**Background**

Machine builders fit small grippers to robot arms in assembly cells. Their supplier wants a pneumatic parallel gripper with two jaws that centre the workpiece, sold as a standard component. Builders add their own fingers, valves and switches, so existing interfaces must be kept. We are a small machine shop. There is no money for dies or moulds, and one fitter assembles at a bench.

**Goals**

- Each jaw travels 12 mm. The finger mounting faces are 26 mm apart closed and 50 mm open.
- Grip inwards or outwards. Outward grip is 335 N, both jaws together, at 6 bar, level with the body's top.
- Hold a 2.1 kg workpiece with an inward grip of five times its weight, at 5 bar.
- Take fingers reaching 90 mm above the body, at full pressure.
- Run 60 cycles a minute and repeat within 0.05 mm.
- Works cost below 220 euros, at 500 a year.

**Constraints**

- Without fingers: at most 110 x 60 x 150 mm and 1.5 kg.
- Filtered air at 3 to 7 bar, through G1/8 ports.
- Dry indoor cells, -5 to 60 °C. Parts dropped between the open jaws must not fall straight into the works.
- Fingers: two M5 threads per jaw, 17 mm apart in height, running along the travel.
- Arm, at the base: four M5 on 38 x 28 mm, 15 mm deep; a 30 mm locating recess, 2 mm deep; a 4 mm pin 20.5 mm off centre.
- Side mounting: two M6, 40 mm apart, in front; four M6 on 40 x 31 mm behind.
- Room for two standard magnetic T-slot cylinder switches.

## Design

### What the fingers do to the jaws

The hardest case is an outward grip at 7 bar at the tip of a 90 mm finger. The hardest grip target is 335 N at 6 bar. The 2.1 kg workpiece needs 2.1 x 9.81 x 5 = 103 N.

A 25 mm bore gives 491 mm² x 0.6 MPa = 295 N at 6 bar, too little even without friction. A 30 mm bore gives 424 N. With a 14 mm rod, the closing side gives 332 N.

At 7 bar the piston opens with 495 N, or 247 N a jaw. I place the guide rods 12 mm under the body's top and the drive 9.5 mm below them. Each jaw then sees 247 x (102 + 9.5) = 27.5 N m.

### One piston, two jaws

| Option | Result | Verdict |
|---|---|---|
| One piston with 45° wedges | At a friction of 0.1 they pass 82%: 347 N. The jaw guides leave about 302 N | Misses 335 N with this bore |
| Two pistons, one per jaw | Strong and low, but needs two fine bores and two sets of piston seals | Loses on cost |
| One piston, double rack, two pinions | One bore; equal travel and equal force | Chosen |

The piston rod ends in racks on both sides. Each pinion meshes with it and, a quarter turn away, with a rack under one jaw. The pinions are idlers, so 12 mm of piston gives 12 mm of jaw. Each has 24 teeth of module 1 and turns 12/12 rad, or 57°.

At 6 bar each pinion passes 212 N x 12 mm = 2.5 N m. Closing at 7 bar loads each axle most: 194 N a mesh, with the separating forces, adds up to 373 N. On a 10 x 10 mm bush that is 3.7 MPa.

### Keeping a long finger from jamming

Friction at the guides depends on the distance between bushes. In a plain 27 mm slide block their centres can lie 18.5 mm apart. At 5 bar and 90 mm, with a friction of 0.1, 43% of the closing force reaches the finger: 118 N. That leaves only 15 N for losses in seals and gears.

So the two blocks interleave. Each has a sleeve on one rod that enters a notch in the other jaw. The bushes are then 31 mm apart, and 57% gets through: 156 N before the other losses.

The bush load is 27.5 N m / 31 mm = 888 N, or 14 MPa on an 8 x 8 mm bush. At 60 cycles a minute the mean sliding speed is 24 mm/s. That makes 14 x 0.024 = 0.34 MPa m/s, against about 1.8 for PTFE-lined plain bushes, so these suffice and ball guides are not worth their cost.

The 8 mm rods span 78 mm. With the jaw open, the worst moment is 353 N x 42.5 mm = 15 N m, which gives about 300 MPa. I chose hardened shafting for that, but its life under repeated grips must still be worked out from the supplier's fatigue strength; a 6 mm rod would see over 700 MPa. I estimate 0.13 mm of bow at the block, so the channel leaves 0.4 mm a side and touches the jaw only in a crash.

### Where the motion stops

The jaws stop first: open on the end plates, closed on each other. The piston still has 0.5 mm to spare at each end. Air pressure takes up the gear play and holds the jaws on firm faces, which serves repeatability.

The plunger's own blow still passes through the teeth. At the estimated 1.2 m/s it may reach 1.7 to 2.9 kN a mesh and 400 to 600 MPa at the roots. That calls for hardened teeth, and for throttles at the user's valve when fingers are fitted.

### Air, seals and switches

The ports lead to passages of 2.5 and 2.2 mm, which limit piston speed. A 16 mm boss on each side of the piston keeps its face clear of the air space's ends. A cycle sweeps (707 + 553) mm² x 12 mm = 15.1 cm³.

The rod runs in the housing and only the seal touches the cylinder, so the piston needs no wear ring. Nitrile O-rings take about -30 to 100 °C, which suits the temperatures. The sliding ones are squeezed 11 to 12%.

A flexible magnet ring sits on a thin neck, so that little steel shunts its field. Two T-slots take the switches. The gripper itself has no cables; the user brings two hoses.

### Pieces cut from bar and sheet

At 500 a year and without dies, everything we make starts as bar, sheet or film.

| Piece | Material | Process and what it asks |
|---|---|---|
| Housing | Aluminium 7075-T6 | Milled, flange and spigot turned, hard anodised; pockets open to the front |
| Cylinder | Aluminium 6061-T6 | Milled and bored from one end, anodised |
| End plates | Aluminium 6061-T6 | Milled; pilot and rod seats in one set-up |
| Jaws | 42CrMo4 | Milled, rack cut and hardened, bush seats ground, nickel plated |
| Plunger | Stainless 420 | Turned, racks cut and hardened, ground round |
| Pinions | 16MnCr5 | Turned, hobbed, case hardened, bore ground |
| Axles | C45 | Turned, journal hardened and ground; relief for the wheel |
| Guide rods | Hardened shaft steel | Cut, tapped in the soft core, ground |
| Dust cover | Stainless 304 | Laser cut, countersunk |
| Label | PET | Laser cut, self-adhesive |

Bought parts are the bushes, O-rings, magnet ring, dowel and screws. A steel housing of the same shape would add roughly 0.7 kg and break the mass limit.

### Timing with the cylinder off

1. Press in the bushes, fit the seals and dowel, and slide the jaws in from the ends.
2. Fit the rods and end plates. Stroke the jaws by hand, then tighten.
3. Push the plunger up from below and turn it by the slot in its underside until the racks face left and right.
4. Lay the jaws on their open stops and hold the piston 0.5 mm under the spigot. Each pinion now enters both racks from the front, by any tooth.
5. Fit the axles and draw them home from behind.
6. Add the cylinder, cover and label.

For new piston, rod or cylinder seals, first take out the workpiece, shut off the supply and vent the trapped air by hand at both check valves. Take the gripper off the arm, which covers the screw heads in the base; four screws then release the cylinder. The rod seal also needs the pinions out, so that the plunger can be withdrawn.

### Check against the brief

| Target | Verdict |
|---|---|
| 12 mm a jaw, faces 26 to 50 mm apart | Met: 50 - 2 x 12 = 26 mm |
| 335 N outward at 6 bar | To be tested: estimated 322 to 340 N, no margin. If it falls short, a 32 mm bore gives an estimated 322 x (32/30)² = 366 N, only 9% over, so it must be tested too. It needs a cylinder 2 mm wider across the ports, whose holes would otherwise reach the spigot's seat, and loads rods and gears 14% more |
| 103 N inward at 5 bar for 2.1 kg | To be tested: estimated 133 N at 90 mm |
| 90 mm fingers at 7 bar | To be tested: rods at about 300 MPa, bow estimated at 0.13 mm |
| 60 cycles a minute | Speed met: a free 12 mm stroke takes an estimated 0.012 to 0.016 s, far less than 0.5 s. Life to be tested with throttles; missed without them when fingers are fitted, as the racks then have no margin |
| Repeat within 0.05 mm | To be tested |
| 110 x 60 x 150 mm | Met: 98 x 52 x 131 mm |
| 1.5 kg | Met: 1.3 kg |
| 3 to 7 bar, -5 to 60 °C | To be tested for leaks and free travel |
| Dropped parts | Met for parts over 0.4 mm thick. An open notch would let parts under 1.9 mm drop onto a guide rod, so a lip 1.5 mm high, milled on each jaw, roofs it from the post to under the dust cover. The lip is as wide as the post, 15 mm in a 15.8 mm slot; missed for foil under 0.4 mm, which can slip past its edge |
| Finger, arm, side and air interfaces | Met: fingers M5, 17 mm apart; base M5 on 38 x 28 mm, 15 mm deep, recess 30 x 2 mm, 4 mm pin at 20.5 mm; sides M6 at 40 and 40 x 31 mm; ports G1/8 |
| Switches | Slots provided; switching to be tested |
| 500 a year without dies | No dies: met, all we make is cut from bar, sheet or film. 500 a year: not shown, machining and fitting hours have to be added up |
| 220 euros | Not costed; one bore, plain bushes and no dies serve it. Those hours and the suppliers' prices must give the sum before release |

Of these weak spots I accept only the third:

- Grip is lost when the air fails, and 2.1 kg can drop. Builders bring the valves, so the manual calls for a pilot-operated check valve with a hand vent in each line, on a short pipe because the lower port lies only 8 mm above the arm; how long the seals then hold has to be tested.
- The gear space is greased but open: small parts can roll under the cover's edge, foil can slip past a jaw's lip, and the slot outside the jaws is uncovered, where the brief asks for no cover. Wipers at the cover's edges and beside the lips, not in the model yet, must close the first two gaps unless the buyer, still to be asked, rules such parts out.
- Each mesh has 0.12 mm of backlash, felt when the air is off.
- Blows at the stops bend the axles at their shoulders by an estimated 245 MPa, against about 260 MPa allowable. With fingers on and no throttles, the racks also come to about their fatigue limit, so the manual calls for throttles too. A break can release the workpiece, so the cylinder's own passages must be narrower, sized by test with 90 mm fingers; the stroke gets slower, but has 0.5 s.

### Passages still too wide

The model that follows still has the wide passages, because only the test with 90 mm fingers can give their size. They hold up its release, as do the wipers or the buyer's word on them, the sum for the rods' life and the costing; the larger bore does so only if the grip test fails.

design.py (build123d, millimetres) builds the pieces and their assembly, and ends with product, the parts list, where each made piece names the folder of its shop programs.

FILE: design.py
"""Pneumatic two-jaw parallel gripper, rack and pinion: bore 30, stroke 2 x 12, jaws open."""
import math
from collections import namedtuple

from build123d import *


# Threads (ISO 261 coarse, ISO 228 for G1/8): major diameter, pitch, tap drill, countersunk mouth, clearance hole, counterbore
Thread = namedtuple("Thread", "d pitch core mouth clear counterbore", defaults=(None, None))
M2_5 = Thread(2.5, 0.45, 2.05, 2.9, 2.9)
M3 = Thread(3, 0.5, 2.5, 3.4, 3.4, 6.5)
M4 = Thread(4, 0.7, 3.3, 4.5, 4.5, 8)
M5 = Thread(5, 0.8, 4.2, 6, 5.5, 9.5)
M6 = Thread(6, 1, 5, 6.6)
G1_8 = Thread(9.73, 0.907, 8.8, 10.2)
DRILL_POINT = 140
DRILL_PAST = 2.5  # pitches of drilled hole under a blind thread
REAMER_ROOM = 1  # drilled hole under a blind reamed one
EDGE = 0.5  # chamfer of outer edges and lead-ins
FINE_EDGE = 0.3
LEAD_ANGLE = 30  # of the lead-ins for seals and wrapped bushes
FIT = 0.04  # clearance of spigot, axle heads and guide rods, taken off the shaft
RUNNING_FIT = 0.03  # of the ground plunger and journals

# Drive
BORE, STROKE = 30, 12
OVERTRAVEL = 0.5  # left to the piston at each end when the jaws meet their stops
ROD_BORE, RACK_BORE = 14, 13  # the plunger runs in both, so the piston never touches the cylinder
BAR_RATED, BAR_MOST = 6, 7  # air pressure

# Gearing
MODULE = 1
TEETH = 24
PRESSURE_ANGLE = 20
BACKLASH = 0.06  # off the teeth of each pinion and each rack, which are hardened and not ground
PITCH = math.pi * MODULE
PITCH_R = MODULE * TEETH / 2
ADDENDUM, DEDENDUM = MODULE, 1.25 * MODULE
PINION_W = 12
PINION_END_PLAY = 0.5
TOOTH_LEAD = 1  # chamfer on the ends of the teeth, which slide into mesh
JAW_RACK_W = PINION_W

# Bought bushes
JAW_BUSH_ID, JAW_BUSH_OD, JAW_BUSH_L = 8, 10, 8  # wrapped, ISO 3547
PINION_BUSH_ID, PINION_BUSH_OD, PINION_BUSH_L = 10, 14, 10  # sintered, ISO 2795
BUSH_OVERSIZE = 0.04  # both are sold oversize and press into ground seats
PINION_BUSH_CLOSES = 0.03  # its bore is sold so much over, and closes to H7 on the sizing mandrel that presses it in
JAW_BUSH_SINK = 0.5  # under the jaw's stop face
JAW_BUSH_LEAD = 1  # the bush's maker asks for 20 degrees and the countersink cuts 30

# O-rings; the two that slide are squeezed 11 to 12%, as is usual for air
Seal = namedtuple("Seal", "bore cord groove_d groove_w")
PISTON_SEAL = Seal(25, 2.65, 25.3, 3.6)  # ISO 3601
ROD_SEAL = Seal(13.8, 2.4, 18.2, 3.2)  # JIS B 2401 P14
SPIGOT_SEAL = Seal(27.5, 2, 28, 2.7)  # S28

# Dowel that clocks the housing on the cylinder, ISO 8734
DOWEL_D, DOWEL_L, DOWEL_Y = 3, 8, 20.5
DOWEL_SUNK, DOWEL_HOLE, DOWEL_PRESS = 5, 6, 0.02  # in the housing, whose hole is reamed under size
DOWEL_SLOT_L, DOWEL_SLOT_W, DOWEL_SLOT_DEPTH = 4, DOWEL_D + FIT, 4  # in the cylinder, pointing at the spigot

# Cylinder: z = 0 on its base
CYL_L, CYL_W, CYL_H = 52, 50, 43
CYL_CORNER_D = 62
CYL_FLOOR = 8
SEAL_LEAD = 1.2
SPIGOT_SEAT_D, SPIGOT_SEAT_DEPTH = 31, 9.5  # runs past the upper passage, so the piston seal goes in clear of its edge
RECESS_D, RECESS_DEPTH = 30, 2  # locates the gripper on the arm
BASE_PIN_D, BASE_PIN_DEPTH, BASE_PIN_Y = 4, 6, 20.5  # H7 for the user's ISO 8734 dowel, which clocks it there
BASE_HOLES, BASE_THREAD = (38, 28), 15  # 4 x M5
CYL_SCREWS, CYL_SCREW_L, CYL_SCREW_SEAT = (22, 37), 45, 6  # 4 x M5
PORT_Z = (8, 32)  # G1/8: the lower port opens the jaws, the upper closes them
PORT_THREAD, PORT_DRILLED = 8, 9.5
PASSAGE_D = (2.5, 2.2)  # they throttle the piston to about 1.2 m/s at its stops
PASSAGE_INSET = 1.5  # from each end of the air space
GROOVE_W, GROOVE_PITCH = 5.3, 10.2  # standard T-slots for two cylinder switches (Festo SME-8M, SICK MZT8)
GROOVE_DEPTH, GROOVE_FOOT_W, GROOVE_FOOT_H = 4.5, 6.5, 3.2  # the switch clamps under the lips

# Housing: z = 0 under its flange
FLANGE_D, FLANGE_W, FLANGE_H = 72, 52, 12
BODY_L, BODY_W, BODY_H = 82, 48, 48
TOP = FLANGE_H + BODY_H
FACET_X, FACET_Y = 1.5, 4
SPIGOT_D, SPIGOT_H = SPIGOT_SEAT_D - FIT, 6.5
SPIGOT_GROOVE_Z = -5.1  # lower flank
PASSAGE_Z = (CYL_FLOOR + PASSAGE_INSET, CYL_H - SPIGOT_H - PASSAGE_INSET)  # above the cylinder's base
ROD_GROOVE_Z = -3  # lower flank
ROD_BORE_TOP = 20
CYL_SCREW_THREAD = 9.5
PINION_X, PINION_Z = 17, FLANGE_H + 14.5
PINION_BORE = 26.5
POCKET_FLOOR_Y = (PINION_W + PINION_END_PLAY) / 2
AXLE_SEAT_Y = 12
AXLE_SCREW_L, AXLE_SCREW_SINK = 16, 5.5
GUIDE_Y, GUIDE_Z = 9, TOP - 12
CHANNEL_W, CHANNEL_H = 32, 15
SLIDE_GAP = 0.4  # a side: the rods bow 0.13 at the block under the longest finger, and the housing backs them only in a crash
SLOT_FLOOR_Z = PINION_Z + PITCH_R - ADDENDUM - 0.5
MOUNT_PITCH, MOUNT_Z = 40, 5  # M6
MOUNT_THREAD = 12
PAD_Z, PAD_H = 36, 8  # mounting pad on the back, level with the flange
LABEL_L, LABEL_H, LABEL_Z, LABEL_SINK = 37.5, 14.5, TOP - 12, 0.5
LABEL_T, LABEL_GAP = 0.3, 0.3

# Dust cover
COVER_L, COVER_T, COVER_CORNER, COVER_GAP = 25, 2, 1, 0.15
COVER_SCREWS, COVER_SCREW_HEAD = (18, 40), 5.6  # ISO 10642 M2.5
COVER_SCREW_L, COVER_THREAD = 8, 7

# End plate: x = 0 against the housing, z = 0 on its lower edge
PLATE_T, PLATE_W = 8, 38
PLATE_SCREW_Y, PLATE_SCREW_Z = 14, (5, 22)
PLATE_SCREW_SINK, GUIDE_SCREW_SINK = 5, 3.5  # ISO 4762 M4 into the housing, M3 into the guide rods
PLATE_SCREW_L, PLATE_THREAD = 10, 8.5
GUIDE_SCREW_L, GUIDE_THREAD = 10, 8
PILOT_H, PILOT_CORNER, PILOT_PLAY = 2, 1, 0.1  # centres the plate in the channel; its face stops the open jaw
GUIDE_SEAT_X = 1.5
GUIDE_D, GUIDE_L = JAW_BUSH_ID - FIT, BODY_L + 2 * GUIDE_SEAT_X

# Jaw: x = 0 on the outer face of its post, z = 0 level with the guide rods
OPEN_GAP = 50
POST_T, POST_W, POST_H = 12, 15, 28
POST_EDGE = 0.4
FINGER_L = 90
FINGER_HOLE_TIP, FINGER_HOLE_PITCH = 4.5, 17  # M5 through
JAW_X = OPEN_GAP / 2 + POST_T
JAW_TIP = TOP + POST_H - GUIDE_Z
FINGER_HOLE_Z = (JAW_TIP - FINGER_HOLE_TIP, JAW_TIP - FINGER_HOLE_TIP - FINGER_HOLE_PITCH)
HEEL_X, NOSE_X = BODY_L / 2 - PILOT_H - JAW_X, STROKE - JAW_X  # the stops: open on the end plate, closed on the other jaw
BLOCK_L, BLOCK_W, BLOCK_H = HEEL_X - NOSE_X, CHANNEL_W - 2 * SLIDE_GAP, CHANNEL_H - 2 * SLIDE_GAP
# the blocks interleave: a sleeve on one rod reaches into a notch of the other jaw, which sets the bushes 31 apart
SLEEVE_D, SLEEVE_END_GAP = 13, 0.5
NOTCH_D, NOTCH_X = SLEEVE_D + 2 * SLIDE_GAP, -POST_T
LIP_H = 1.5  # roofs the notch where the slot above is open, and passes under the dust cover
SLEEVE_L = NOTCH_X - NOSE_X - SLEEVE_END_GAP
SLEEVE_X = NOSE_X - SLEEVE_L
SLOT_W = POST_W + 2 * SLIDE_GAP
JAW_RACK_Z = PINION_Z + PITCH_R - GUIDE_Z  # pitch line
JAW_GAPS, JAW_GAP_X = 8, NOSE_X + 1.3  # the first gap lies so that two teeth of each rack bear at both stops
MESH_PHASE = (JAW_X + JAW_GAP_X - PINION_X) % PITCH  # from the pitch point to the next gap of each rack

# Plunger: z = 0 under the piston
PLUNGER_Z = CYL_FLOOR + OVERTRAVEL + STROKE
PISTON_D = BORE - 0.4  # only its seal touches the bore
PISTON_H = CYL_H - SPIGOT_H - OVERTRAVEL - PLUNGER_Z
PLUNGER_L = PISTON_H + 48.5  # ends under the jaws' sleeves
BOSS_D, BOSS_H = 16, 2  # one on each side of the piston: they keep the passages open
# a thin neck and a small boss carry the magnet ring, so that the steel shunts little: 9 mT at the switches
MAGNET_ID, MAGNET_OD, MAGNET_H, MAGNET_SPLIT, MAGNET_PLAY = 14, 29, 4, 0.6, 0.2
KEY_W, KEY_DEPTH = 3, 1.5  # slot in the lower boss, by which the racks are turned to face the pinions
LANDS_Z = (BOSS_H + MAGNET_H + MAGNET_PLAY, PISTON_H - BOSS_H)
PISTON_GROOVE_Z = (sum(LANDS_Z) - PISTON_SEAL.groove_w) / 2
ROD_D, ROD_TOP, ROD_LEAD = ROD_BORE - RUNNING_FIT, PISTON_H + 24, 1.5
RACK_D = RACK_BORE - RUNNING_FIT  # passes the rod seal without touching it; its round backs take the side load beside the mesh
PLUNGER_RACK_X = PINION_X - PITCH_R  # pitch line
PLUNGER_GAPS = 8
PLUNGER_GAP_Z = CYL_H + PINION_Z + MESH_PHASE - 3 * PITCH - PLUNGER_Z  # the lowest
CENTRE_HOLE_D, CENTRE_HOLE_ANGLE = 3, 60

# Pinion axle: z = 0 at its tip
HEAD_D, HEAD_PROUD = PINION_BORE - FIT, 0.5
HEAD_H = 6
HEAD_SLOT_W = 1.6
HEAD_SLOT_DEPTH = 2.5
AXLE_L = AXLE_SEAT_Y + BODY_W / 2 + HEAD_PROUD
JOURNAL_D, JOURNAL_L = PINION_BUSH_ID - RUNNING_FIT, AXLE_SEAT_Y + POCKET_FLOOR_Y
AXLE_STEP_D = 20
RELIEF_D, RELIEF_R = PINION_BUSH_ID - 0.6, 1  # round relief at the journal's shoulder, which bends at every stop
RELIEF_Z, RELIEF_RIM_D = JOURNAL_L - RELIEF_R, RELIEF_D + 2 * RELIEF_R  # its deepest place, and where it meets the shoulder
AXLE_THREAD = 11

UP = (Align.CENTER, Align.CENTER, Align.MIN)
DOWN = (Align.CENTER, Align.CENTER, Align.MAX)


def tan(degrees):
    return math.tan(math.radians(degrees))


def corners(spacing):
    """The four places of a rectangular hole pattern."""
    return [(sx * spacing[0] / 2, sy * spacing[1] / 2) for sx, sy in ((-1, -1), (1, -1), (1, 1), (-1, 1))]


def drilled_depth(thread, depth):
    return round(depth + DRILL_PAST * thread.pitch, 1)


def pin_drill(d):
    return round(d - 0.2, 1)


def point_length(d):
    return d / 2 / tan(DRILL_POINT / 2)


def turned(outline):
    """A body of revolution about z, from its (radius, z) outline."""
    with BuildPart() as body:
        with BuildSketch(Plane.XZ):
            Polygon(*outline, align=None)
        revolve(axis=Axis.Z)
    return body.part


def mouth(d, lead):
    """Start of a hole's outline: a 45 degree lead-in on z = 0."""
    return [(0, 0), (d / 2 + lead, 0), (d / 2, -lead)]


def tapped_hole(thread, depth, flat_floor=None):
    """A blind tapped hole, downward from z = 0."""
    floor = flat_floor or drilled_depth(thread, depth)
    point = 0 if flat_floor else point_length(thread.core)
    return turned(mouth(thread.d, (thread.mouth - thread.d) / 2)
                  + [(thread.d / 2, -depth), (thread.core / 2, -depth), (thread.core / 2, -floor), (0, -floor - point)])


def seat(d, depth, lead):
    """A flat-bottomed bore with a lead-in, downward from z = 0."""
    return turned(mouth(d, lead) + [(d / 2, -depth), (0, -depth)])


def pin_hole(d, depth):
    """A reamed blind hole over the point of its drill, downward from z = 0."""
    core, floor = pin_drill(d), depth + REAMER_ROOM
    return turned(mouth(d, FINE_EDGE) + [(d / 2, -depth), (core / 2, -depth), (core / 2, -floor), (0, -floor - point_length(core))])


def through_hole(d, length, lead, angle=45):
    """A bore with a lead-in at each end, downward from z = 0."""
    rim = d / 2 + lead * tan(angle)
    return turned([(0, 0), (rim, 0), (d / 2, -lead), (d / 2, lead - length), (rim, -length), (0, -length)])


def screw_hole(thread, sink, length):
    """Counterbore and clearance hole for an ISO 4762 screw, downward from z = 0."""
    return turned(mouth(thread.counterbore, FINE_EDGE)
                  + [(thread.counterbore / 2, -sink), (thread.clear / 2, -sink), (thread.clear / 2, -length), (0, -length)])


def rack_gap():
    """One tooth gap of a rack: the pitch line on x, the teeth pointing to +y."""
    half = PITCH / 4 + BACKLASH / 2
    root, out = half - DEDENDUM * tan(PRESSURE_ANGLE), half + ADDENDUM * tan(PRESSURE_ANGLE)
    with BuildSketch() as gap:
        Polygon((-root, -DEDENDUM), (root, -DEDENDUM), (out, ADDENDUM), (-out, ADDENDUM), align=None)
    return gap.sketch


def pinion_gap():
    """One involute tooth gap of the pinion, centred on +x."""
    alpha = math.radians(PRESSURE_ANGLE)
    base_r, root_r, out_r = PITCH_R * math.cos(alpha), PITCH_R - DEDENDUM, PITCH_R + 1.2 * ADDENDUM
    at_base = (PITCH / 4 + BACKLASH / 2) / PITCH_R - (math.tan(alpha) - alpha)
    rolls = [math.sqrt((out_r / base_r) ** 2 - 1) * k / 7 for k in range(1, 8)]
    flank = [Vector(base_r * math.hypot(1, t), 0).rotate(Axis.Z, math.degrees(at_base + t - math.atan(t))) for t in rolls]
    root = Vector(root_r, 0).rotate(Axis.Z, math.degrees(at_base))
    with BuildSketch() as gap:
        with BuildLine():
            Line(root, flank[0])
            Spline(*flank)
            mirror(about=Plane.XZ)
            ThreePointArc(root, (root_r, 0), (root.X, -root.Y))
            Line(flank[-1], (flank[-1].X, -flank[-1].Y))
        make_face()
    return gap.sketch


def body_outline(front, back):
    """The housing from above, counter-clockwise, between y = -front and y = back."""
    x, y = BODY_L / 2, BODY_W / 2 - FACET_Y
    x_front, x_back = (x - (side - y) * FACET_X / FACET_Y for side in (front, back))
    return [(-x_front, -front), (x_front, -front), (x, -y), (x, y), (x_back, back), (-x_back, back), (-x, y), (-x, -y)]


def make_housing():
    front, back = Plane.XZ.offset(BODY_W / 2), Plane((0, BODY_W / 2, 0), (-1, 0, 0), (0, 1, 0))
    proud = (FLANGE_W - BODY_W) / 2
    spigot_r, rod_r, rack_r = SPIGOT_D / 2, ROD_BORE / 2, RACK_BORE / 2
    with BuildPart() as housing:
        # flange with two mounting flats
        with BuildSketch():
            Circle(FLANGE_D / 2)
            Rectangle(FLANGE_D, FLANGE_W, mode=Mode.INTERSECT)
        extrude(amount=FLANGE_H)
        chamfer(housing.edges().group_by(Axis.Z)[-1].filter_by(GeomType.LINE), EDGE)
        chamfer(housing.edges().group_by(Axis.Z)[0], EDGE)
        # body
        with BuildSketch(Plane.XY.offset(FLANGE_H)):
            Polygon(*body_outline(BODY_W / 2, BODY_W / 2), align=None)
        extrude(amount=BODY_H)
        chamfer(housing.edges().group_by(Axis.Z)[-1], EDGE)
        chamfer(housing.edges().filter_by_position(Axis.Z, FLANGE_H, FLANGE_H).filter_by(lambda edge: abs(edge.center().X) > BODY_L / 2 - FACET_X), EDGE)
        # mounting pad on the back
        with BuildSketch(Plane.XY.offset(PAD_Z - PAD_H / 2)):
            Polygon(*body_outline(BODY_W / 2, FLANGE_W / 2), align=None)
        extrude(amount=PAD_H)
        # spigot that closes the cylinder, with its O-ring groove
        low, high = SPIGOT_GROOVE_Z, SPIGOT_GROOVE_Z + SPIGOT_SEAL.groove_w
        add(turned([(0, 0), (0, -SPIGOT_H), (spigot_r - FINE_EDGE, -SPIGOT_H), (spigot_r, FINE_EDGE - SPIGOT_H), (spigot_r, low),
                    (SPIGOT_SEAL.groove_d / 2, low), (SPIGOT_SEAL.groove_d / 2, high), (spigot_r, high), (spigot_r, 0)]))
        # rod bore with the groove of the rod seal, stepped down to guide the racks
        low, high = ROD_GROOVE_Z, ROD_GROOVE_Z + ROD_SEAL.groove_w
        add(turned([(0, -SPIGOT_H), (rod_r + EDGE, -SPIGOT_H), (rod_r, EDGE - SPIGOT_H), (rod_r, low), (ROD_SEAL.groove_d / 2, low),
                    (ROD_SEAL.groove_d / 2, high), (rod_r, high), (rod_r, ROD_BORE_TOP),
                    (rack_r, ROD_BORE_TOP + (rod_r - rack_r) / tan(LEAD_ANGLE)), (rack_r, GUIDE_Z), (0, GUIDE_Z)]), mode=Mode.SUBTRACT)
        # jaw channel: a slot for posts and racks, widened for the slide blocks
        with BuildSketch(Plane.YZ):
            with Locations((0, SLOT_FLOOR_Z)):
                Rectangle(SLOT_W, TOP - SLOT_FLOOR_Z, align=(Align.CENTER, Align.MIN))
            with Locations((0, GUIDE_Z)):
                Rectangle(CHANNEL_W, CHANNEL_H)
        extrude(amount=BODY_L / 2, both=True, mode=Mode.SUBTRACT)
        # bed of the dust cover
        with Locations((0, 0, TOP)):
            Box(COVER_L + 2 * COVER_GAP, BODY_W, COVER_T, align=DOWN, mode=Mode.SUBTRACT)
        with Locations(*[(x, y, TOP - COVER_T) for x, y in corners(COVER_SCREWS)]):
            add(tapped_hole(M2_5, COVER_THREAD), mode=Mode.SUBTRACT)
        # pinion pockets; behind them the axle seats and screws
        for x in (-PINION_X, PINION_X):
            with Locations(front * Pos(x, PINION_Z)):
                add(seat(PINION_BORE, BODY_W / 2 + POCKET_FLOOR_Y, FINE_EDGE), mode=Mode.SUBTRACT)
            with Locations(Plane.XZ.offset(-POCKET_FLOOR_Y) * Pos(x, PINION_Z)):
                add(seat(PINION_BUSH_ID, AXLE_SEAT_Y - POCKET_FLOOR_Y, FINE_EDGE), mode=Mode.SUBTRACT)
            with Locations(back * Pos(x, PINION_Z)):
                CounterBoreHole(M5.clear / 2, M5.counterbore / 2, AXLE_SCREW_SINK, depth=BODY_W / 2 - AXLE_SEAT_Y)
        # label recess
        with BuildSketch(front):
            with Locations((0, LABEL_Z)):
                SlotOverall(LABEL_L, LABEL_H)
        extrude(amount=-LABEL_SINK, mode=Mode.SUBTRACT)
        # mounting threads: two in front; four behind
        with Locations(*[face * Pos(x, z, proud) for face, z in ((front, MOUNT_Z), (back, MOUNT_Z), (back, PAD_Z))
                         for x in (-MOUNT_PITCH / 2, MOUNT_PITCH / 2)]):
            add(tapped_hole(M6, MOUNT_THREAD), mode=Mode.SUBTRACT)
        # threads of the end plate screws
        with Locations(*[Rot(0, 0, turn) * Pos(BODY_L / 2, y, FLANGE_H + z) * Rot(0, 90, 0)
                         for turn in (0, 180) for y in (-PLATE_SCREW_Y, PLATE_SCREW_Y) for z in PLATE_SCREW_Z]):
            add(tapped_hole(M4, PLATE_THREAD), mode=Mode.SUBTRACT)
        # threads of the cylinder screws
        with Locations(*[Pos(x, y) * Rot(180, 0, 0) for x, y in corners(CYL_SCREWS)]):
            add(tapped_hole(M5, CYL_SCREW_THREAD), mode=Mode.SUBTRACT)
        # hole of the dowel
        with Locations(Pos(0, DOWEL_Y) * Rot(180, 0, 0)):
            add(pin_hole(DOWEL_D - DOWEL_PRESS, DOWEL_HOLE), mode=Mode.SUBTRACT)
    return housing.part


def make_cylinder():
    with BuildPart() as cylinder:
        with BuildSketch():
            Circle(CYL_CORNER_D / 2)
            Rectangle(CYL_L, CYL_W, mode=Mode.INTERSECT)
        extrude(amount=CYL_H)
        chamfer(cylinder.edges().group_by(Axis.Z)[0], FINE_EDGE)
        # switch grooves
        with BuildSketch():
            for y in (-GROOVE_PITCH / 2, GROOVE_PITCH / 2):
                with Locations((GROOVE_DEPTH - CYL_L / 2, y)):
                    Rectangle(GROOVE_DEPTH, GROOVE_W, align=(Align.MAX, Align.CENTER))
                    Rectangle(GROOVE_FOOT_H, GROOVE_FOOT_W, align=(Align.MAX, Align.CENTER))
                with Locations((-CYL_L / 2, y)):
                    RegularPolygon(GROOVE_W / 2 + FINE_EDGE, 4)  # chamfers the lips
        extrude(amount=CYL_H, mode=Mode.SUBTRACT)
        # blind bore and the spigot's seat, each with a lead-in for its seal
        seat_r, seat_z = SPIGOT_SEAT_D / 2, CYL_H - SPIGOT_SEAT_DEPTH
        add(turned([(0, CYL_FLOOR), (BORE / 2, CYL_FLOOR), (BORE / 2, seat_z - (seat_r - BORE / 2) / tan(LEAD_ANGLE)), (seat_r, seat_z),
                    (seat_r, CYL_H - SEAL_LEAD), (seat_r + SEAL_LEAD * tan(LEAD_ANGLE), CYL_H), (0, CYL_H)]), mode=Mode.SUBTRACT)
        # slot for the dowel
        with BuildSketch(Plane.XY.offset(CYL_H)):
            with Locations((0, DOWEL_Y)):
                SlotOverall(DOWEL_SLOT_L, DOWEL_SLOT_W, rotation=90)
        extrude(amount=-DOWEL_SLOT_DEPTH, mode=Mode.SUBTRACT)
        chamfer(cylinder.edges(Select.LAST).group_by(Axis.Z)[-1], FINE_EDGE)
        # base: pin hole, locating recess, mounting threads, screws into the flange
        with Locations(Pos(0, BASE_PIN_Y) * Rot(180, 0, 0)):
            add(pin_hole(BASE_PIN_D, BASE_PIN_DEPTH), mode=Mode.SUBTRACT)
        with Locations(Rot(180, 0, 0)):
            add(seat(RECESS_D, RECESS_DEPTH, FINE_EDGE), mode=Mode.SUBTRACT)
            with Locations(*corners(BASE_HOLES)):
                add(tapped_hole(M5, BASE_THREAD), mode=Mode.SUBTRACT)
            with Locations(*corners(CYL_SCREWS)):
                add(screw_hole(M5, CYL_SCREW_SEAT, CYL_H), mode=Mode.SUBTRACT)
        # air ports, ISO 228 G1/8, the upper one low enough for a socket to pass under the flange
        with Locations(*[Pos(CYL_L / 2, 0, z) * Rot(0, 90, 0) for z in PORT_Z]):
            add(tapped_hole(G1_8, PORT_THREAD, PORT_DRILLED), mode=Mode.SUBTRACT)
        for d, z in zip(PASSAGE_D, PASSAGE_Z):
            with Locations(Pos(CYL_L / 2, 0, z) * Rot(0, 90, 0)):
                Cylinder(d / 2, CYL_L / 2, align=DOWN, mode=Mode.SUBTRACT)
    return cylinder.part


def make_end_plate():
    guide_z = GUIDE_Z - FLANGE_H
    with BuildPart() as plate:
        with BuildSketch(Plane.YZ) as outline:
            Rectangle(PLATE_W, BODY_H, align=(Align.CENTER, Align.MIN))
            chamfer(outline.vertices(), EDGE)
        extrude(amount=PLATE_T)
        chamfer(plate.edges().group_by(Axis.X)[-1], FINE_EDGE)
        # pilot
        with BuildSketch(Plane.YZ) as pilot:
            with Locations((0, guide_z)):
                Rectangle(CHANNEL_W - PILOT_PLAY, CHANNEL_H - PILOT_PLAY)
            chamfer(pilot.vertices(), PILOT_CORNER)
        extrude(amount=-PILOT_H)
        chamfer(plate.edges().group_by(Axis.X)[0], EDGE)
        # screws of the guide rods; behind them the seats
        for y in (-GUIDE_Y, GUIDE_Y):
            with Locations(Pos(-PILOT_H, y, guide_z) * Rot(0, -90, 0)):
                add(seat(JAW_BUSH_ID, PILOT_H + GUIDE_SEAT_X, FINE_EDGE), mode=Mode.SUBTRACT)
            with Locations(Pos(PLATE_T, y, guide_z) * Rot(0, 90, 0)):
                add(screw_hole(M3, GUIDE_SCREW_SINK, PLATE_T), mode=Mode.SUBTRACT)
        # screws into the housing
        with Locations(*[Pos(PLATE_T, y, z) * Rot(0, 90, 0) for y in (-PLATE_SCREW_Y, PLATE_SCREW_Y) for z in PLATE_SCREW_Z]):
            add(screw_hole(M4, PLATE_SCREW_SINK, PLATE_T), mode=Mode.SUBTRACT)
    return plate.part


def make_jaw():
    with BuildPart() as jaw:
        # slide block with its sleeve and notch
        with BuildSketch(Plane.YZ.offset(HEEL_X)):
            Rectangle(BLOCK_W, BLOCK_H)
        extrude(amount=-BLOCK_L)
        chamfer(jaw.edges().filter_by(Axis.Z).group_by(Axis.X)[-1], POST_EDGE)
        with BuildSketch(Plane.YZ.offset(NOSE_X)):
            with Locations((-GUIDE_Y, 0)):
                Circle(SLEEVE_D / 2)
        extrude(amount=-SLEEVE_L)
        chamfer(jaw.edges().group_by(Axis.X)[0], POST_EDGE)
        with BuildSketch(Plane.YZ.offset(NOSE_X)):
            with Locations((GUIDE_Y, 0)):
                Circle(NOTCH_D / 2)
            with Locations((JAW_RACK_W / 2, 0)):
                Rectangle(BLOCK_W / 2, BLOCK_H / 2, align=(Align.MIN, Align.MAX))
            with Locations((POST_W / 2, 0)):
                Rectangle(BLOCK_W / 2, BLOCK_H / 2, align=(Align.MIN, Align.MIN))
        extrude(amount=NOTCH_X - NOSE_X, mode=Mode.SUBTRACT)
        # bar that carries the rack
        with BuildSketch(Plane.YZ.offset(HEEL_X)) as bar:
            with Locations((0, -BLOCK_H / 2)):
                Rectangle(JAW_RACK_W, ADDENDUM - JAW_RACK_Z - BLOCK_H / 2, align=(Align.CENTER, Align.MAX))
            chamfer(bar.vertices().group_by(Axis.Y)[0], TOOTH_LEAD)
        extrude(amount=JAW_GAP_X - HEEL_X)
        # post
        with BuildSketch(Plane.XY.offset(BLOCK_H / 2)) as post:
            Rectangle(POST_T, POST_W, align=(Align.MAX, Align.CENTER))
            chamfer(post.vertices(), POST_EDGE)
        extrude(amount=JAW_TIP - BLOCK_H / 2)
        chamfer(jaw.edges().group_by(Axis.Z)[-1], POST_EDGE)
        # lip over the notch, from inside the post to the nose
        with Locations((NOSE_X, 0, BLOCK_H / 2)):
            Box(-POST_T / 2 - NOSE_X, POST_W, LIP_H, align=(Align.MIN, Align.CENTER, Align.MIN))
        # rack
        with BuildSketch(Plane((JAW_GAP_X, 0, JAW_RACK_Z), (1, 0, 0), (0, 1, 0))):
            with Locations(*[(k * PITCH, 0) for k in range(JAW_GAPS)]):
                add(rack_gap())
        extrude(amount=JAW_RACK_W / 2, both=True, mode=Mode.SUBTRACT)
        # seats of the bushes
        with Locations(*[Pos(HEEL_X, y, 0) * Rot(0, 90, 0) for y in (-GUIDE_Y, GUIDE_Y)]):
            add(through_hole(JAW_BUSH_OD, HEEL_X - SLEEVE_X, JAW_BUSH_LEAD, LEAD_ANGLE), mode=Mode.SUBTRACT)
        # finger threads
        with Locations(*[Pos(0, 0, z) * Rot(0, 90, 0) for z in FINGER_HOLE_Z]):
            add(through_hole(M5.d, POST_T, (M5.mouth - M5.d) / 2), mode=Mode.SUBTRACT)
    return jaw.part


def make_plunger():
    r, boss, neck, (low, high) = PISTON_D / 2, BOSS_D / 2, MAGNET_ID / 2, LANDS_Z
    with BuildPart() as plunger:
        add(turned([(0, 0), (boss - EDGE, 0), (boss, EDGE), (boss, BOSS_H), (neck, BOSS_H), (neck, low),
                    (r - EDGE, low), (r, low + EDGE), (r, high - EDGE), (r - EDGE, high), (boss, high),
                    (boss, PISTON_H), (ROD_D / 2, PISTON_H), (ROD_D / 2, ROD_TOP - ROD_LEAD), (RACK_D / 2, ROD_TOP),
                    (RACK_D / 2, PLUNGER_L - EDGE), (RACK_D / 2 - EDGE, PLUNGER_L), (CENTRE_HOLE_D / 2, PLUNGER_L),
                    (0, PLUNGER_L - CENTRE_HOLE_D / 2 / tan(CENTRE_HOLE_ANGLE / 2))]))
        # groove of the seal
        with BuildSketch(Plane.XY.offset(PISTON_GROOVE_Z)):
            Circle(BORE / 2)
            Circle(PISTON_SEAL.groove_d / 2, mode=Mode.SUBTRACT)
        extrude(amount=PISTON_SEAL.groove_w, mode=Mode.SUBTRACT)
        # slot, parallel to the teeth
        Box(KEY_W, BOSS_D, KEY_DEPTH, align=UP, mode=Mode.SUBTRACT)
        # a flat and a rack on each side
        for side in (-1, 1):
            with BuildSketch(Plane((side * PLUNGER_RACK_X, 0, 0), (0, 0, 1), (0, side, 0))):
                with Locations((ROD_TOP, ADDENDUM)):
                    Rectangle(PLUNGER_L - ROD_TOP, RACK_D / 2, align=(Align.MIN, Align.MIN))
                with Locations(*[(PLUNGER_GAP_Z + k * PITCH, 0) for k in range(PLUNGER_GAPS)]):
                    add(rack_gap())
            extrude(amount=RACK_D / 2, both=True, mode=Mode.SUBTRACT)
    return plunger.part


def make_pinion():
    with BuildPart() as pinion:
        Cylinder(PITCH_R + ADDENDUM, PINION_W, align=UP)
        chamfer(pinion.edges().filter_by(GeomType.CIRCLE), TOOTH_LEAD)
        with Locations((0, 0, PINION_W)):
            add(through_hole(PINION_BUSH_OD, PINION_W, EDGE), mode=Mode.SUBTRACT)
        with BuildSketch():
            with PolarLocations(0, TEETH, start_angle=180 / TEETH):
                add(pinion_gap())
        extrude(amount=PINION_W, mode=Mode.SUBTRACT)
    return pinion.part


def make_pinion_axle():
    r, head = JOURNAL_D / 2, AXLE_L - HEAD_H
    with BuildPart() as axle:
        add(turned([(0, 0), (r - EDGE, 0), (r, EDGE), (r, RELIEF_Z), (RELIEF_RIM_D / 2, RELIEF_Z),
                    (RELIEF_RIM_D / 2, JOURNAL_L), (AXLE_STEP_D / 2 - FINE_EDGE, JOURNAL_L), (AXLE_STEP_D / 2, JOURNAL_L + FINE_EDGE),
                    (AXLE_STEP_D / 2, head), (HEAD_D / 2 - EDGE, head), (HEAD_D / 2, head + EDGE),
                    (HEAD_D / 2, AXLE_L - FINE_EDGE), (HEAD_D / 2 - FINE_EDGE, AXLE_L), (0, AXLE_L)]))
        # relief for the grinding wheel, blended into the shoulder
        with BuildSketch(Plane.XZ):
            with Locations((RELIEF_RIM_D / 2, RELIEF_Z)):
                Circle(RELIEF_R)
        revolve(axis=Axis.Z, mode=Mode.SUBTRACT)
        # the slot holds the axle while its screw is tightened
        with Locations((0, 0, AXLE_L)):
            Box(PINION_BORE, HEAD_SLOT_W, HEAD_SLOT_DEPTH, align=DOWN, mode=Mode.SUBTRACT)
        with Locations(Rot(180, 0, 0)):
            add(tapped_hole(M5, AXLE_THREAD), mode=Mode.SUBTRACT)
    return axle.part


def make_guide_rod():
    with BuildPart() as rod:
        Cylinder(GUIDE_D / 2, GUIDE_L, align=UP)
        chamfer(rod.edges().filter_by(GeomType.CIRCLE), EDGE)
        with Locations(Rot(180, 0, 0), Pos(0, 0, GUIDE_L)):
            add(tapped_hole(M3, GUIDE_THREAD), mode=Mode.SUBTRACT)
    return rod.part


def make_dust_cover():
    with BuildPart() as cover:
        with BuildSketch() as outline:
            Rectangle(COVER_L, BODY_W)
            chamfer(outline.vertices(), COVER_CORNER)
        extrude(amount=COVER_T)
        with Locations(*[(x, y, COVER_T) for x, y in corners(COVER_SCREWS)]):
            CounterSinkHole(M2_5.clear / 2, COVER_SCREW_HEAD / 2, counter_sink_angle=90)
    return cover.part


def make_label():
    with BuildPart() as label:
        with BuildSketch():
            SlotOverall(LABEL_L - 2 * LABEL_GAP, LABEL_H - 2 * LABEL_GAP)
        extrude(amount=LABEL_T)
    return label.part


def make_jaw_bush():
    wall, lead, joint = (JAW_BUSH_OD - JAW_BUSH_ID) / 2, 0.6, 0.2
    with BuildPart() as bush:
        Cylinder((JAW_BUSH_OD + BUSH_OVERSIZE) / 2, JAW_BUSH_L, align=UP)
        chamfer(bush.edges().filter_by(GeomType.CIRCLE), lead, lead * tan(20), reference=bush.faces().filter_by(GeomType.CYLINDER)[0])
        with Locations((0, 0, JAW_BUSH_L)):
            add(through_hole(JAW_BUSH_ID, JAW_BUSH_L, wall / 5), mode=Mode.SUBTRACT)
        Box(joint, JAW_BUSH_OD, JAW_BUSH_L, align=(Align.CENTER, Align.MAX, Align.MIN), mode=Mode.SUBTRACT)
    return bush.part


def make_pinion_bush():
    """As sold: oversize outside and in."""
    with BuildPart() as bush:
        Cylinder((PINION_BUSH_OD + BUSH_OVERSIZE) / 2, PINION_BUSH_L, align=UP)
        Cylinder((PINION_BUSH_ID + PINION_BUSH_CLOSES) / 2, PINION_BUSH_L, align=UP, mode=Mode.SUBTRACT)
        chamfer(bush.edges().filter_by(GeomType.CIRCLE), 0.4)
    return bush.part


def make_dowel():
    """ISO 8734, its lead on z = 0."""
    r = DOWEL_D / 2
    with BuildPart() as dowel:
        add(turned([(0, 0), (r - EDGE * tan(15), 0), (r, EDGE), (r, DOWEL_L), (0, DOWEL_L)]))
        fillet(dowel.edges().sort_by(Axis.Z)[-1], FINE_EDGE)
    return dowel.part


def make_magnet_ring():
    with BuildPart() as ring:
        with BuildSketch():
            Circle(MAGNET_OD / 2)
            Circle(MAGNET_ID / 2, mode=Mode.SUBTRACT)
            Rectangle(MAGNET_OD, MAGNET_SPLIT, align=(Align.MIN, Align.CENTER), mode=Mode.SUBTRACT)
        extrude(amount=MAGNET_H)
    return ring.part


def make_o_ring(seal):
    with BuildPart() as ring:
        Torus((seal.bore + seal.cord) / 2, seal.cord / 2)
    return ring.part


def make_cap_screw(thread, length):
    """ISO 4762."""
    d = thread.d
    head_d, key = {3: (5.5, 2.5), 4: (7, 3), 5: (8.5, 4)}[d]
    with BuildPart() as screw:
        Cylinder(head_d / 2, d, align=UP)
        Cylinder(d / 2, length, align=DOWN)
        rims = screw.edges().filter_by(GeomType.CIRCLE).sort_by(Axis.Z)
        chamfer([rims[0], rims[-1]], d / 10)
        with BuildSketch(Plane.XY.offset(d)):
            RegularPolygon(key / 2, 6, major_radius=False)
        extrude(amount=-0.55 * d, mode=Mode.SUBTRACT)
    return screw.part


def make_cover_screw():
    """ISO 10642."""
    r, head_r, key, socket = M2_5.d / 2, COVER_SCREW_HEAD / 2, 1.5, 1.1
    with BuildPart() as screw:
        add(turned([(0, 0), (head_r, 0), (r, r - head_r), (r, r / 5 - COVER_SCREW_L), (r - r / 5, -COVER_SCREW_L), (0, -COVER_SCREW_L)]))
        with BuildSketch():
            RegularPolygon(key / 2, 6, major_radius=False)
        extrude(amount=-socket, mode=Mode.SUBTRACT)
    return screw.part

if __name__ == "__main__":
    jaw, plate, pinion, axle, rod = make_jaw(), make_end_plate(), make_pinion(), make_pinion_axle(), make_guide_rod()
    jaw_bush, pinion_bush, cover_screw = make_jaw_bush(), make_pinion_bush(), make_cover_screw()
    plate_screw, guide_screw = make_cap_screw(M4, PLATE_SCREW_L), make_cap_screw(M3, GUIDE_SCREW_L)
    cylinder_screw, axle_screw = make_cap_screw(M5, CYL_SCREW_L), make_cap_screw(M5, AXLE_SCREW_L)

    sides = (-1, 1)  # copy 1 is on the left, copy 2 on the right
    on_flange = Pos(0, 0, CYL_H)
    ends = [on_flange * Rot(0, 0, 180), on_flange]
    along_x, to_front, to_back = Rot(0, 90, 0), Rot(90, 0, 0), Rot(-90, 0, 0)
    on_axles = [on_flange * Pos(side * PINION_X, 0, PINION_Z) for side in sides]
    on_pinions = [place * Rot(0, side * math.degrees(MESH_PHASE / PITCH_R), 0) * Pos(0, PINION_W / 2, 0) * to_front
                  for place, side in zip(on_axles, sides)]
    on_jaws = [end * Pos(JAW_X, 0, GUIDE_Z) for end in ends]
    on_plates = [end * Pos(BODY_L / 2, 0, FLANGE_H) for end in ends]
    guide_ys = (-GUIDE_Y, GUIDE_Y)
    jaw_bush_places = [*[(HEEL_X - JAW_BUSH_SINK - JAW_BUSH_L, y) for y in guide_ys], (SLEEVE_X, -GUIDE_Y)]

    assembly = Compound(children=[
        on_flange * make_housing(),  # Housing-1
        Location() * make_cylinder(),  # Cylinder-1
        *[Pos(x, y, CYL_SCREW_SEAT) * Rot(180, 0, 0) * cylinder_screw for x, y in corners(CYL_SCREWS)],  # Cylinder screw, thread lock
        on_flange * Pos(0, DOWEL_Y, DOWEL_SUNK) * Rot(180, 0, 0) * make_dowel(),  # Dowel-1
        on_flange * Pos(0, 0, SPIGOT_GROOVE_Z + SPIGOT_SEAL.groove_w / 2) * make_o_ring(SPIGOT_SEAL),  # Cylinder O-ring-1
        on_flange * Pos(0, 0, ROD_GROOVE_Z + ROD_SEAL.groove_w / 2) * make_o_ring(ROD_SEAL),  # Rod seal-1
        Pos(0, 0, PLUNGER_Z) * make_plunger(),  # Plunger-1
        Pos(0, 0, PLUNGER_Z + PISTON_GROOVE_Z + PISTON_SEAL.groove_w / 2) * make_o_ring(PISTON_SEAL),  # Piston seal-1
        Pos(0, 0, PLUNGER_Z + BOSS_H + MAGNET_PLAY / 2) * make_magnet_ring(),  # Magnet ring-1
        *[place * pinion for place in on_pinions],  # Pinion
        *[place * Pos(0, 0, (PINION_W - PINION_BUSH_L) / 2) * pinion_bush for place in on_pinions],  # Pinion bush
        *[place * Pos(0, AXLE_SEAT_Y, 0) * to_front * axle for place in on_axles],  # Pinion axle
        *[place * Pos(0, BODY_W / 2 - AXLE_SCREW_SINK, 0) * to_back * axle_screw for place in on_axles],  # Axle screw, thread lock
        *[place * jaw for place in on_jaws],  # Jaw
        *[place * Pos(x, y, 0) * along_x * jaw_bush for place in on_jaws for x, y in jaw_bush_places],  # Jaw bush
        *[on_flange * Pos(-GUIDE_L / 2, y, GUIDE_Z) * along_x * rod for y in guide_ys],  # Guide rod
        *[place * plate for place in on_plates],  # End plate
        *[place * Pos(PLATE_T - PLATE_SCREW_SINK, y, z) * along_x * plate_screw
          for place in on_plates for y in (-PLATE_SCREW_Y, PLATE_SCREW_Y) for z in PLATE_SCREW_Z],  # End plate screw, thread lock
        *[place * Pos(PLATE_T - GUIDE_SCREW_SINK, y, GUIDE_Z - FLANGE_H) * along_x * guide_screw
          for place in on_plates for y in guide_ys],  # Guide rod screw, thread lock
        on_flange * Pos(0, 0, TOP - COVER_T) * make_dust_cover(),  # Dust cover-1
        *[on_flange * Pos(x, y, TOP) * cover_screw for x, y in corners(COVER_SCREWS)],  # Cover screw, thread lock
        on_flange * Pos(0, LABEL_SINK - BODY_W / 2, LABEL_Z) * to_front * make_label(),  # Label-1
    ])

    def copies(name, first, last):
        return [f"{name}-{k}" for k in range(first, last + 1)]

    def o_ring(seal):
        return {"bought": f"ORING {seal.bore}x{seal.cord}", "material": "rubber NBR", "finish": "black rubber"}

    def screw(thread, length, standard="ISO4762"):
        return {"bought": f"{standard} M{thread.d}x{length}", "finish": "nickel"}

    def jaw_group(name, k, side):
        return {"group": name, "steps": [{"put": [f"Jaw-{k}"]},
                                         {"put": copies("Jaw bush", 3 * k - 2, 3 * k - 1), "from": [side, 0, 0], "travel": 15},
                                         {"put": [f"Jaw bush-{3 * k}"], "from": [-side, 0, 0], "travel": 15}]}

    def pinion_group(name, k):
        return {"group": name, "steps": [{"put": [f"Pinion-{k}"]}, {"put": [f"Pinion bush-{k}"], "from": [0, -1, 0], "travel": 15}]}

    X, Y, Z = [1, 0, 0], [0, 1, 0], [0, 0, 1]
    LEFT, FRONT, BELOW = [-1, 0, 0], [0, -1, 0], [0, 0, -1]
    mm_per_degree = math.radians(PITCH_R)
    swing = STROKE / mm_per_degree
    axle_z, guide_z, tip_z = CYL_H + PINION_Z, CYL_H + GUIDE_Z, CYL_H + TOP + POST_H
    guide_x, pilot_z = JAW_X + (HEEL_X + SLEEVE_X) / 2, GUIDE_Z - FLANGE_H
    opening_area, closing_area = math.pi / 4 * BORE ** 2, math.pi / 4 * (BORE ** 2 - ROD_BORE ** 2)

    # Supply: air at 3 to 7 bar from an outside 5/2 valve to the two G1/8 ports; 15.1 cm3 swept a cycle.
    # Teeth, seals and bore are greased at assembly. Nothing in the gripper holds the jaws once the air fails:
    # the manual calls for a pilot-operated check valve with a hand vent in each line.
    # The gripper has no electric part, so no cables: the magnet ring works the user's switches in the two grooves.
    product = {
        "name": "Pneumatic two-jaw parallel gripper, 30 mm bore",
        "yearly": 500,
        "part_of": "robot arm",
        "stands": False,
        "mounted": ["Cylinder-1"],  # by its base; the M6 threads in the housing's front or back serve as well
        "pieces": {
            "Housing": {"folder": "housing", "material": "aluminium 7075-T6", "finish": "black anodised"},
            "Cylinder": {"folder": "cylinder", "material": "aluminium 6061-T6", "finish": "#dfe3e4 anodised"},
            "End plate": {"folder": "end_plate", "material": "aluminium 6061-T6", "finish": "black anodised"},
            "Jaw": {"folder": "jaw", "material": "alloy steel 42CrMo4", "finish": "#7c766b matt nickel"},
            "Plunger": {"folder": "plunger", "material": "stainless steel 420", "finish": "stainless steel"},
            "Pinion": {"folder": "pinion", "material": "case-hardening steel 16MnCr5", "finish": "steel"},
            "Pinion axle": {"folder": "pinion_axle", "material": "steel C45", "finish": "nickel"},
            "Guide rod": {"folder": "guide_rod", "material": "hardened shaft steel", "finish": "steel"},
            "Dust cover": {"folder": "dust_cover", "material": "stainless steel 304", "finish": "#868886 matt stainless steel"},
            "Label": {"folder": "label", "material": "PET", "finish": "black plastic"},
            "Jaw bush": {"bought": f"wrapped composite bush {JAW_BUSH_ID} x {JAW_BUSH_OD} x {JAW_BUSH_L}",
                         "material": "mild steel strip with sintered bronze and PTFE lining", "finish": "tin-plated steel", "grams": 1.7},
            "Pinion bush": {"bought": f"sintered bronze bush {PINION_BUSH_ID} x {PINION_BUSH_OD} x {PINION_BUSH_L}",
                            "material": "sintered bronze SINT-A50, oil-soaked", "finish": "bronze, brass-coloured", "grams": 4.98},
            "Magnet ring": {"bought": f"flexible bonded magnet ring for air pistons, {MAGNET_OD} x {MAGNET_ID} x {MAGNET_H}, split, 0.55 T along its axis",
                            "material": "rubber NBR filled with neodymium powder", "finish": "dark grey rubber", "grams": 10.5},
            "Dowel": {"bought": f"hardened dowel pin {DOWEL_D} m6 x {DOWEL_L}, steel, ISO 8734", "material": "hardened steel, 60 HRC",
                      "finish": "ground steel", "grams": 0.44},
            "Piston seal": o_ring(PISTON_SEAL),
            "Rod seal": o_ring(ROD_SEAL),
            "Cylinder O-ring": o_ring(SPIGOT_SEAL),
            "Cylinder screw, thread lock": screw(M5, CYL_SCREW_L),
            "Axle screw, thread lock": screw(M5, AXLE_SCREW_L),
            "End plate screw, thread lock": screw(M4, PLATE_SCREW_L),
            "Guide rod screw, thread lock": screw(M3, GUIDE_SCREW_L),
            "Cover screw, thread lock": screw(M2_5, COVER_SCREW_L, "ISO10642"),
        },
        "bodies": {
            "frame": ["Housing-1", "Cylinder-1"],
            "plunger": ["Plunger-1", "Piston seal-1", "Magnet ring-1"],
            "left pinion": ["Pinion-1", "Pinion bush-1"],
            "right pinion": ["Pinion-2", "Pinion bush-2"],
            "left jaw": ["Jaw-1", *copies("Jaw bush", 1, 3)],
            "right jaw": ["Jaw-2", *copies("Jaw bush", 4, 6)],
        },
        "joins": [
            *[[f"Pinion bush-{k}", f"Pinion-{k}", "press"] for k in (1, 2)],
            *[[bush, f"Jaw-{k}", "press"] for k in (1, 2) for bush in copies("Jaw bush", 3 * k - 2, 3 * k)],
            ["Dowel-1", "Housing-1", "press"],
            ["Label-1", "Housing-1", "glue"],  # self-adhesive film
        ],
        "joints": [
            {"name": "piston", "type": "slide", "on": "frame", "moves": "plunger", "at": [0, 0, CYL_H], "axis": Z, "range": [-STROKE, 0]},
            {"name": "left pinion", "type": "hinge", "on": "frame", "moves": "left pinion", "at": [-PINION_X, 0, axle_z], "axis": FRONT, "range": [-swing, 0]},
            {"name": "right pinion", "type": "hinge", "on": "frame", "moves": "right pinion", "at": [PINION_X, 0, axle_z], "axis": Y, "range": [-swing, 0]},
            {"name": "left jaw", "type": "slide", "on": "frame", "moves": "left jaw", "at": [-guide_x, 0, guide_z], "axis": LEFT, "range": [-STROKE, 0]},
            {"name": "right jaw", "type": "slide", "on": "frame", "moves": "right jaw", "at": [guide_x, 0, guide_z], "axis": X, "range": [-STROKE, 0]},
        ],
        # the jaws stop first: the air holds them there without play, and the teeth don't have to stop them or their fingers
        "stops": [
            *[{"joint": "piston", "at": 0, "between": [f"Jaw-{k}", f"End plate-{k}"]} for k in (1, 2)],
            {"joint": "piston", "at": -STROKE, "between": ["Jaw-1", "Jaw-2"]},
        ],
        "couples": [
            {"follows": "left pinion", "drive": "piston", "ratio": 1 / mm_per_degree, "between": ["Pinion-1", "Plunger-1"]},
            {"follows": "right pinion", "drive": "piston", "ratio": 1 / mm_per_degree, "between": ["Pinion-2", "Plunger-1"]},
            {"follows": "left jaw", "drive": "left pinion", "ratio": mm_per_degree, "between": ["Jaw-1", "Pinion-1"]},
            {"follows": "right jaw", "drive": "right pinion", "ratio": mm_per_degree, "between": ["Jaw-2", "Pinion-2"]},
        ],
        # before friction: rated is closing at 6 bar, peak is opening at 7 bar; a free stroke takes 0.012 to 0.016 s
        "drives": [{"joint": "piston", "by": ["Cylinder-1", "Plunger-1"], "rated": int(closing_area * BAR_RATED / 10),
                    "peak": int(opening_area * BAR_MOST / 10), "speed": 1200}],
        "tools": [{"on": "Jaw-2", "at": [OPEN_GAP / 2, 0, tip_z - FINGER_HOLE_TIP - FINGER_HOLE_PITCH / 2], "payload_kg": 2.1}],
        "order": [
            jaw_group("left jaw", 1, -1),
            jaw_group("right jaw", 2, 1),
            pinion_group("left pinion", 1),
            pinion_group("right pinion", 2),
            {"group": "plunger", "steps": [{"put": ["Plunger-1"]},
                                           {"put": ["Piston seal-1"], "from": Z, "travel": 65},
                                           {"put": ["Magnet ring-1"], "from": BELOW, "travel": 15}]},
            {"put": ["Housing-1"]},
            {"put": ["Rod seal-1"], "from": BELOW, "travel": 15},
            {"put": ["Cylinder O-ring-1"], "from": BELOW, "travel": 15},
            {"put": ["Dowel-1"], "from": BELOW, "travel": 15},
            {"put": ["@left jaw"], "from": LEFT, "travel": 45},
            {"put": ["@right jaw"], "from": X, "travel": 45},
            {"put": ["End plate-1"], "from": LEFT, "travel": 15},
            {"put": copies("End plate screw, thread lock", 1, 4), "from": LEFT, "travel": 20},
            {"put": copies("Guide rod", 1, 2), "from": X, "travel": 90},
            {"put": ["End plate-2"], "from": X, "travel": 15},
            {"put": copies("End plate screw, thread lock", 5, 8), "from": X, "travel": 20},
            {"put": copies("Guide rod screw, thread lock", 1, 2), "from": LEFT, "travel": 20},
            {"put": copies("Guide rod screw, thread lock", 3, 4), "from": X, "travel": 20},
            {"put": ["@plunger"], "from": BELOW, "travel": 55},
            # Timing: the jaws lie on their open stops, and the piston, still bare, is held by its slot, OVERTRAVEL under the spigot.
            # Each pinion, gripped in its bore, then enters both of its racks by any tooth.
            {"put": ["@left pinion"], "from": FRONT, "travel": 40},
            {"put": ["@right pinion"], "from": FRONT, "travel": 40},
            {"put": copies("Pinion axle", 1, 2), "from": FRONT, "travel": 45},
            {"put": copies("Axle screw, thread lock", 1, 2), "from": Y, "travel": 30},
            {"put": ["Cylinder-1"], "from": BELOW, "travel": 35},
            {"put": copies("Cylinder screw, thread lock", 1, 4), "from": BELOW, "travel": 60},
            {"put": ["Dust cover-1"], "from": Z, "travel": 35},
            {"put": copies("Cover screw, thread lock", 1, 4), "from": Z, "travel": 15},
            {"put": ["Label-1"], "from": FRONT, "travel": 10},
        ],
        "show": [
            {"move": {"piston": -STROKE}, "seconds": 1.5},
            {"move": {"piston": -STROKE}, "seconds": 1},
            {"move": {"piston": 0}, "seconds": 1.5},
            {"move": {"piston": -STROKE}, "seconds": 0.5},
            {"move": {"piston": 0}, "seconds": 0.5},
            {"move": {"piston": -STROKE}, "seconds": 0.5},
            {"move": {"piston": 0}, "seconds": 0.5},
        ],
        # every running, sealing, press and locating fit, the gear centres and the stops; sizes hold after coating
        "tolerances": {
            "Housing": {"general": "ISO 2768-mK", "features": [
                *[{"at": [side * PINION_X, AXLE_SEAT_Y - 2, PINION_Z], "d": PINION_BUSH_ID, "size": "H7", "position": 0.04} for side in sides],
                *[{"at": [side * PINION_X, 3 - BODY_W / 2, PINION_Z], "d": PINION_BORE, "size": "H7", "position": 0.04} for side in sides],
                *[{"at": [side * BODY_L / 2, 0, PINION_Z], "place": 0.02} for side in sides],
                *[{"at": [BODY_L / 4, CHANNEL_W / 2 - 2, GUIDE_Z + side * CHANNEL_H / 2], "place": 0.02} for side in sides],
                *[{"at": [BODY_L / 4, side * CHANNEL_W / 2, GUIDE_Z], "place": 0.02} for side in sides],
                *[{"at": [BODY_L / 4, side * SLOT_W / 2, TOP - 2], "place": 0.05} for side in sides],
                {"at": [0, ROD_BORE / 2, FLANGE_H / 2], "size": "H7", "ra": 0.8},
                {"at": [0, RACK_BORE / 2, PINION_Z], "size": "H7", "ra": 0.8},
                {"at": [SPIGOT_D / 2, 0, -1], "size": "h7"},
                {"at": [BOSS_D / 2 + 2, 0, -SPIGOT_H], "place": 0.05},
                {"at": [SPIGOT_SEAL.groove_d / 2, 0, SPIGOT_GROOVE_Z + 1], "size": "h9", "ra": 1.6},
                {"at": [ROD_SEAL.groove_d / 2, 0, ROD_GROOVE_Z + 1], "size": "H8", "ra": 1.6},
                {"at": [0, DOWEL_Y, DOWEL_SUNK / 2], "d": DOWEL_D - DOWEL_PRESS, "size": "H7", "position": 0.1}]},
            "Cylinder": {"general": "ISO 2768-mK", "features": [
                {"at": [0, BORE / 2, CYL_H / 2], "size": "H8", "ra": 0.4},
                {"at": [0, SPIGOT_SEAT_D / 2, CYL_H - SPIGOT_H / 2], "size": "H8", "ra": 0.8},
                {"at": [0, 0, CYL_FLOOR], "place": 0.05},
                *[{"at": [side * DOWEL_SLOT_W / 2, DOWEL_Y, CYL_H - 2], "place": 0.015} for side in sides],
                {"at": [0, RECESS_D / 2, RECESS_DEPTH / 2], "size": "H8"},
                {"at": [0, BASE_PIN_Y, BASE_PIN_DEPTH / 2], "d": BASE_PIN_D, "size": "H7", "position": 0.05}]},
            "Plunger": {"general": "ISO 2768-mK", "features": [
                {"at": [0, ROD_D / 2, (PISTON_H + ROD_TOP) / 2], "size": "h6", "ra": 0.2},
                {"at": [0, RACK_D / 2, (ROD_TOP + PLUNGER_L) / 2], "size": "h6", "ra": 0.4},
                *[{"at": [PISTON_D / 2, 0, z], "size": "h9"} for z in (LANDS_Z[0] + 1, LANDS_Z[1] - 1)],
                {"at": [PISTON_SEAL.groove_d / 2, 0, PISTON_GROOVE_Z + 1], "size": "h8", "ra": 0.8},
                *[{"at": [BOSS_D / 2 - 0.7, 0, z], "place": 0.05} for z in (0, PISTON_H)]]},
            "Pinion": {"general": "ISO 2768-mK", "features": [
                {"at": [0, 0, PINION_W / 2], "d": PINION_BUSH_OD, "size": "H7", "ra": 0.8},
                {"at": [PITCH_R + ADDENDUM, 0, PINION_W / 2], "size": "h9"},
                {"at": [PINION_BUSH_OD / 2 + 2, 0, PINION_W], "place": 0.05}]},
            "Jaw": {"general": "ISO 2768-mK", "features": [
                *[{"at": [NOTCH_X / 2, y, 0], "d": JAW_BUSH_OD, "size": "H7", "position": 0.02} for y in guide_ys],
                *[{"at": [x, 0, 0], "place": 0.05} for x in (HEEL_X, NOSE_X)],
                *[{"at": [NOTCH_X / 2, side * BLOCK_W / 2, 0], "place": 0.05} for side in sides],
                *[{"at": [NOTCH_X / 2, -BLOCK_W / 2 + 2, side * BLOCK_H / 2], "place": 0.05} for side in sides],
                *[{"at": [NOTCH_X / 2, side * POST_W / 2, JAW_TIP / 2], "place": 0.05} for side in sides]]},
            "End plate": {"general": "ISO 2768-mK", "features": [
                *[{"at": [0, y, pilot_z], "d": JAW_BUSH_ID, "size": "H7", "position": 0.03} for y in guide_ys],
                *[{"at": [GUIDE_SEAT_X, y, pilot_z + M3.d], "place": 0.02} for y in guide_ys],
                *[{"at": [-EDGE, 0, pilot_z + side * (CHANNEL_H - PILOT_PLAY) / 2], "place": 0.02} for side in sides],
                *[{"at": [-EDGE, side * (CHANNEL_W - PILOT_PLAY) / 2, pilot_z], "place": 0.02} for side in sides],
                {"at": [-PILOT_H, 0, pilot_z], "place": 0.03}]},
            # the journal has 0.02 to 0.045 of play in its bush; the rods lie within e7, because two of them carry each jaw
            "Pinion axle": {"general": "ISO 2768-mK", "features": [{"at": [JOURNAL_D / 2, 0, JOURNAL_L / 2], "size": [0, 0.01], "ra": 0.4},
                                                                   {"at": [0, HEAD_D / 2, AXLE_L - HEAD_H / 2], "size": "h7"}]},
            "Guide rod": {"general": "ISO 2768-mK", "features": [{"at": [GUIDE_D / 2, 0, GUIDE_L / 2], "size": [0, 0.01], "ra": 0.4},
                                                                 {"at": [M3.d - EDGE, 0, GUIDE_L], "place": 0.02}]},
        },
        "spec": {
            "size": [BODY_L + 2 * PLATE_T, FLANGE_W, tip_z],
            "grams": 1300,
            "celsius": [-5, 60],
            "mates": [["Cylinder-1", "G1/8"], ["Cylinder-1", "M5"], ["Housing-1", "M6"], ["Jaw-1", "M5"], ["Jaw-2", "M5"]],
            "work": [{"drive": "piston", "by": "fluid", "out": "right jaw", "travel": STROKE, "newtons": round(55.9 * BAR_RATED),
                      "rated": int(opening_area * BAR_RATED / 10)}],
            # an opening grip at 7 bar, before friction, at the tips of the longest fingers
            "loads": [{"in": "Cylinder-1", "bar": BAR_MOST},
                      *[{"on": f"Jaw-{k}", "newtons": int(opening_area * BAR_MOST / 20), "way": [-side, 0, 0], "at": [side * JAW_X, 0, CYL_H + TOP + FINGER_L]}
                        for k, side in zip((1, 2), sides)]],
            # from each port to its end of the bore; the air leaves by the same way
            "flows": [{"of": "air", "bar": BAR_MOST, "in": [CYL_L / 2 - 1, 0, port], "out": [BORE / 2 - 1, 0, passage], "bore": 2}
                      for port, passage in zip(PORT_Z, PASSAGE_Z)],
        },
    }
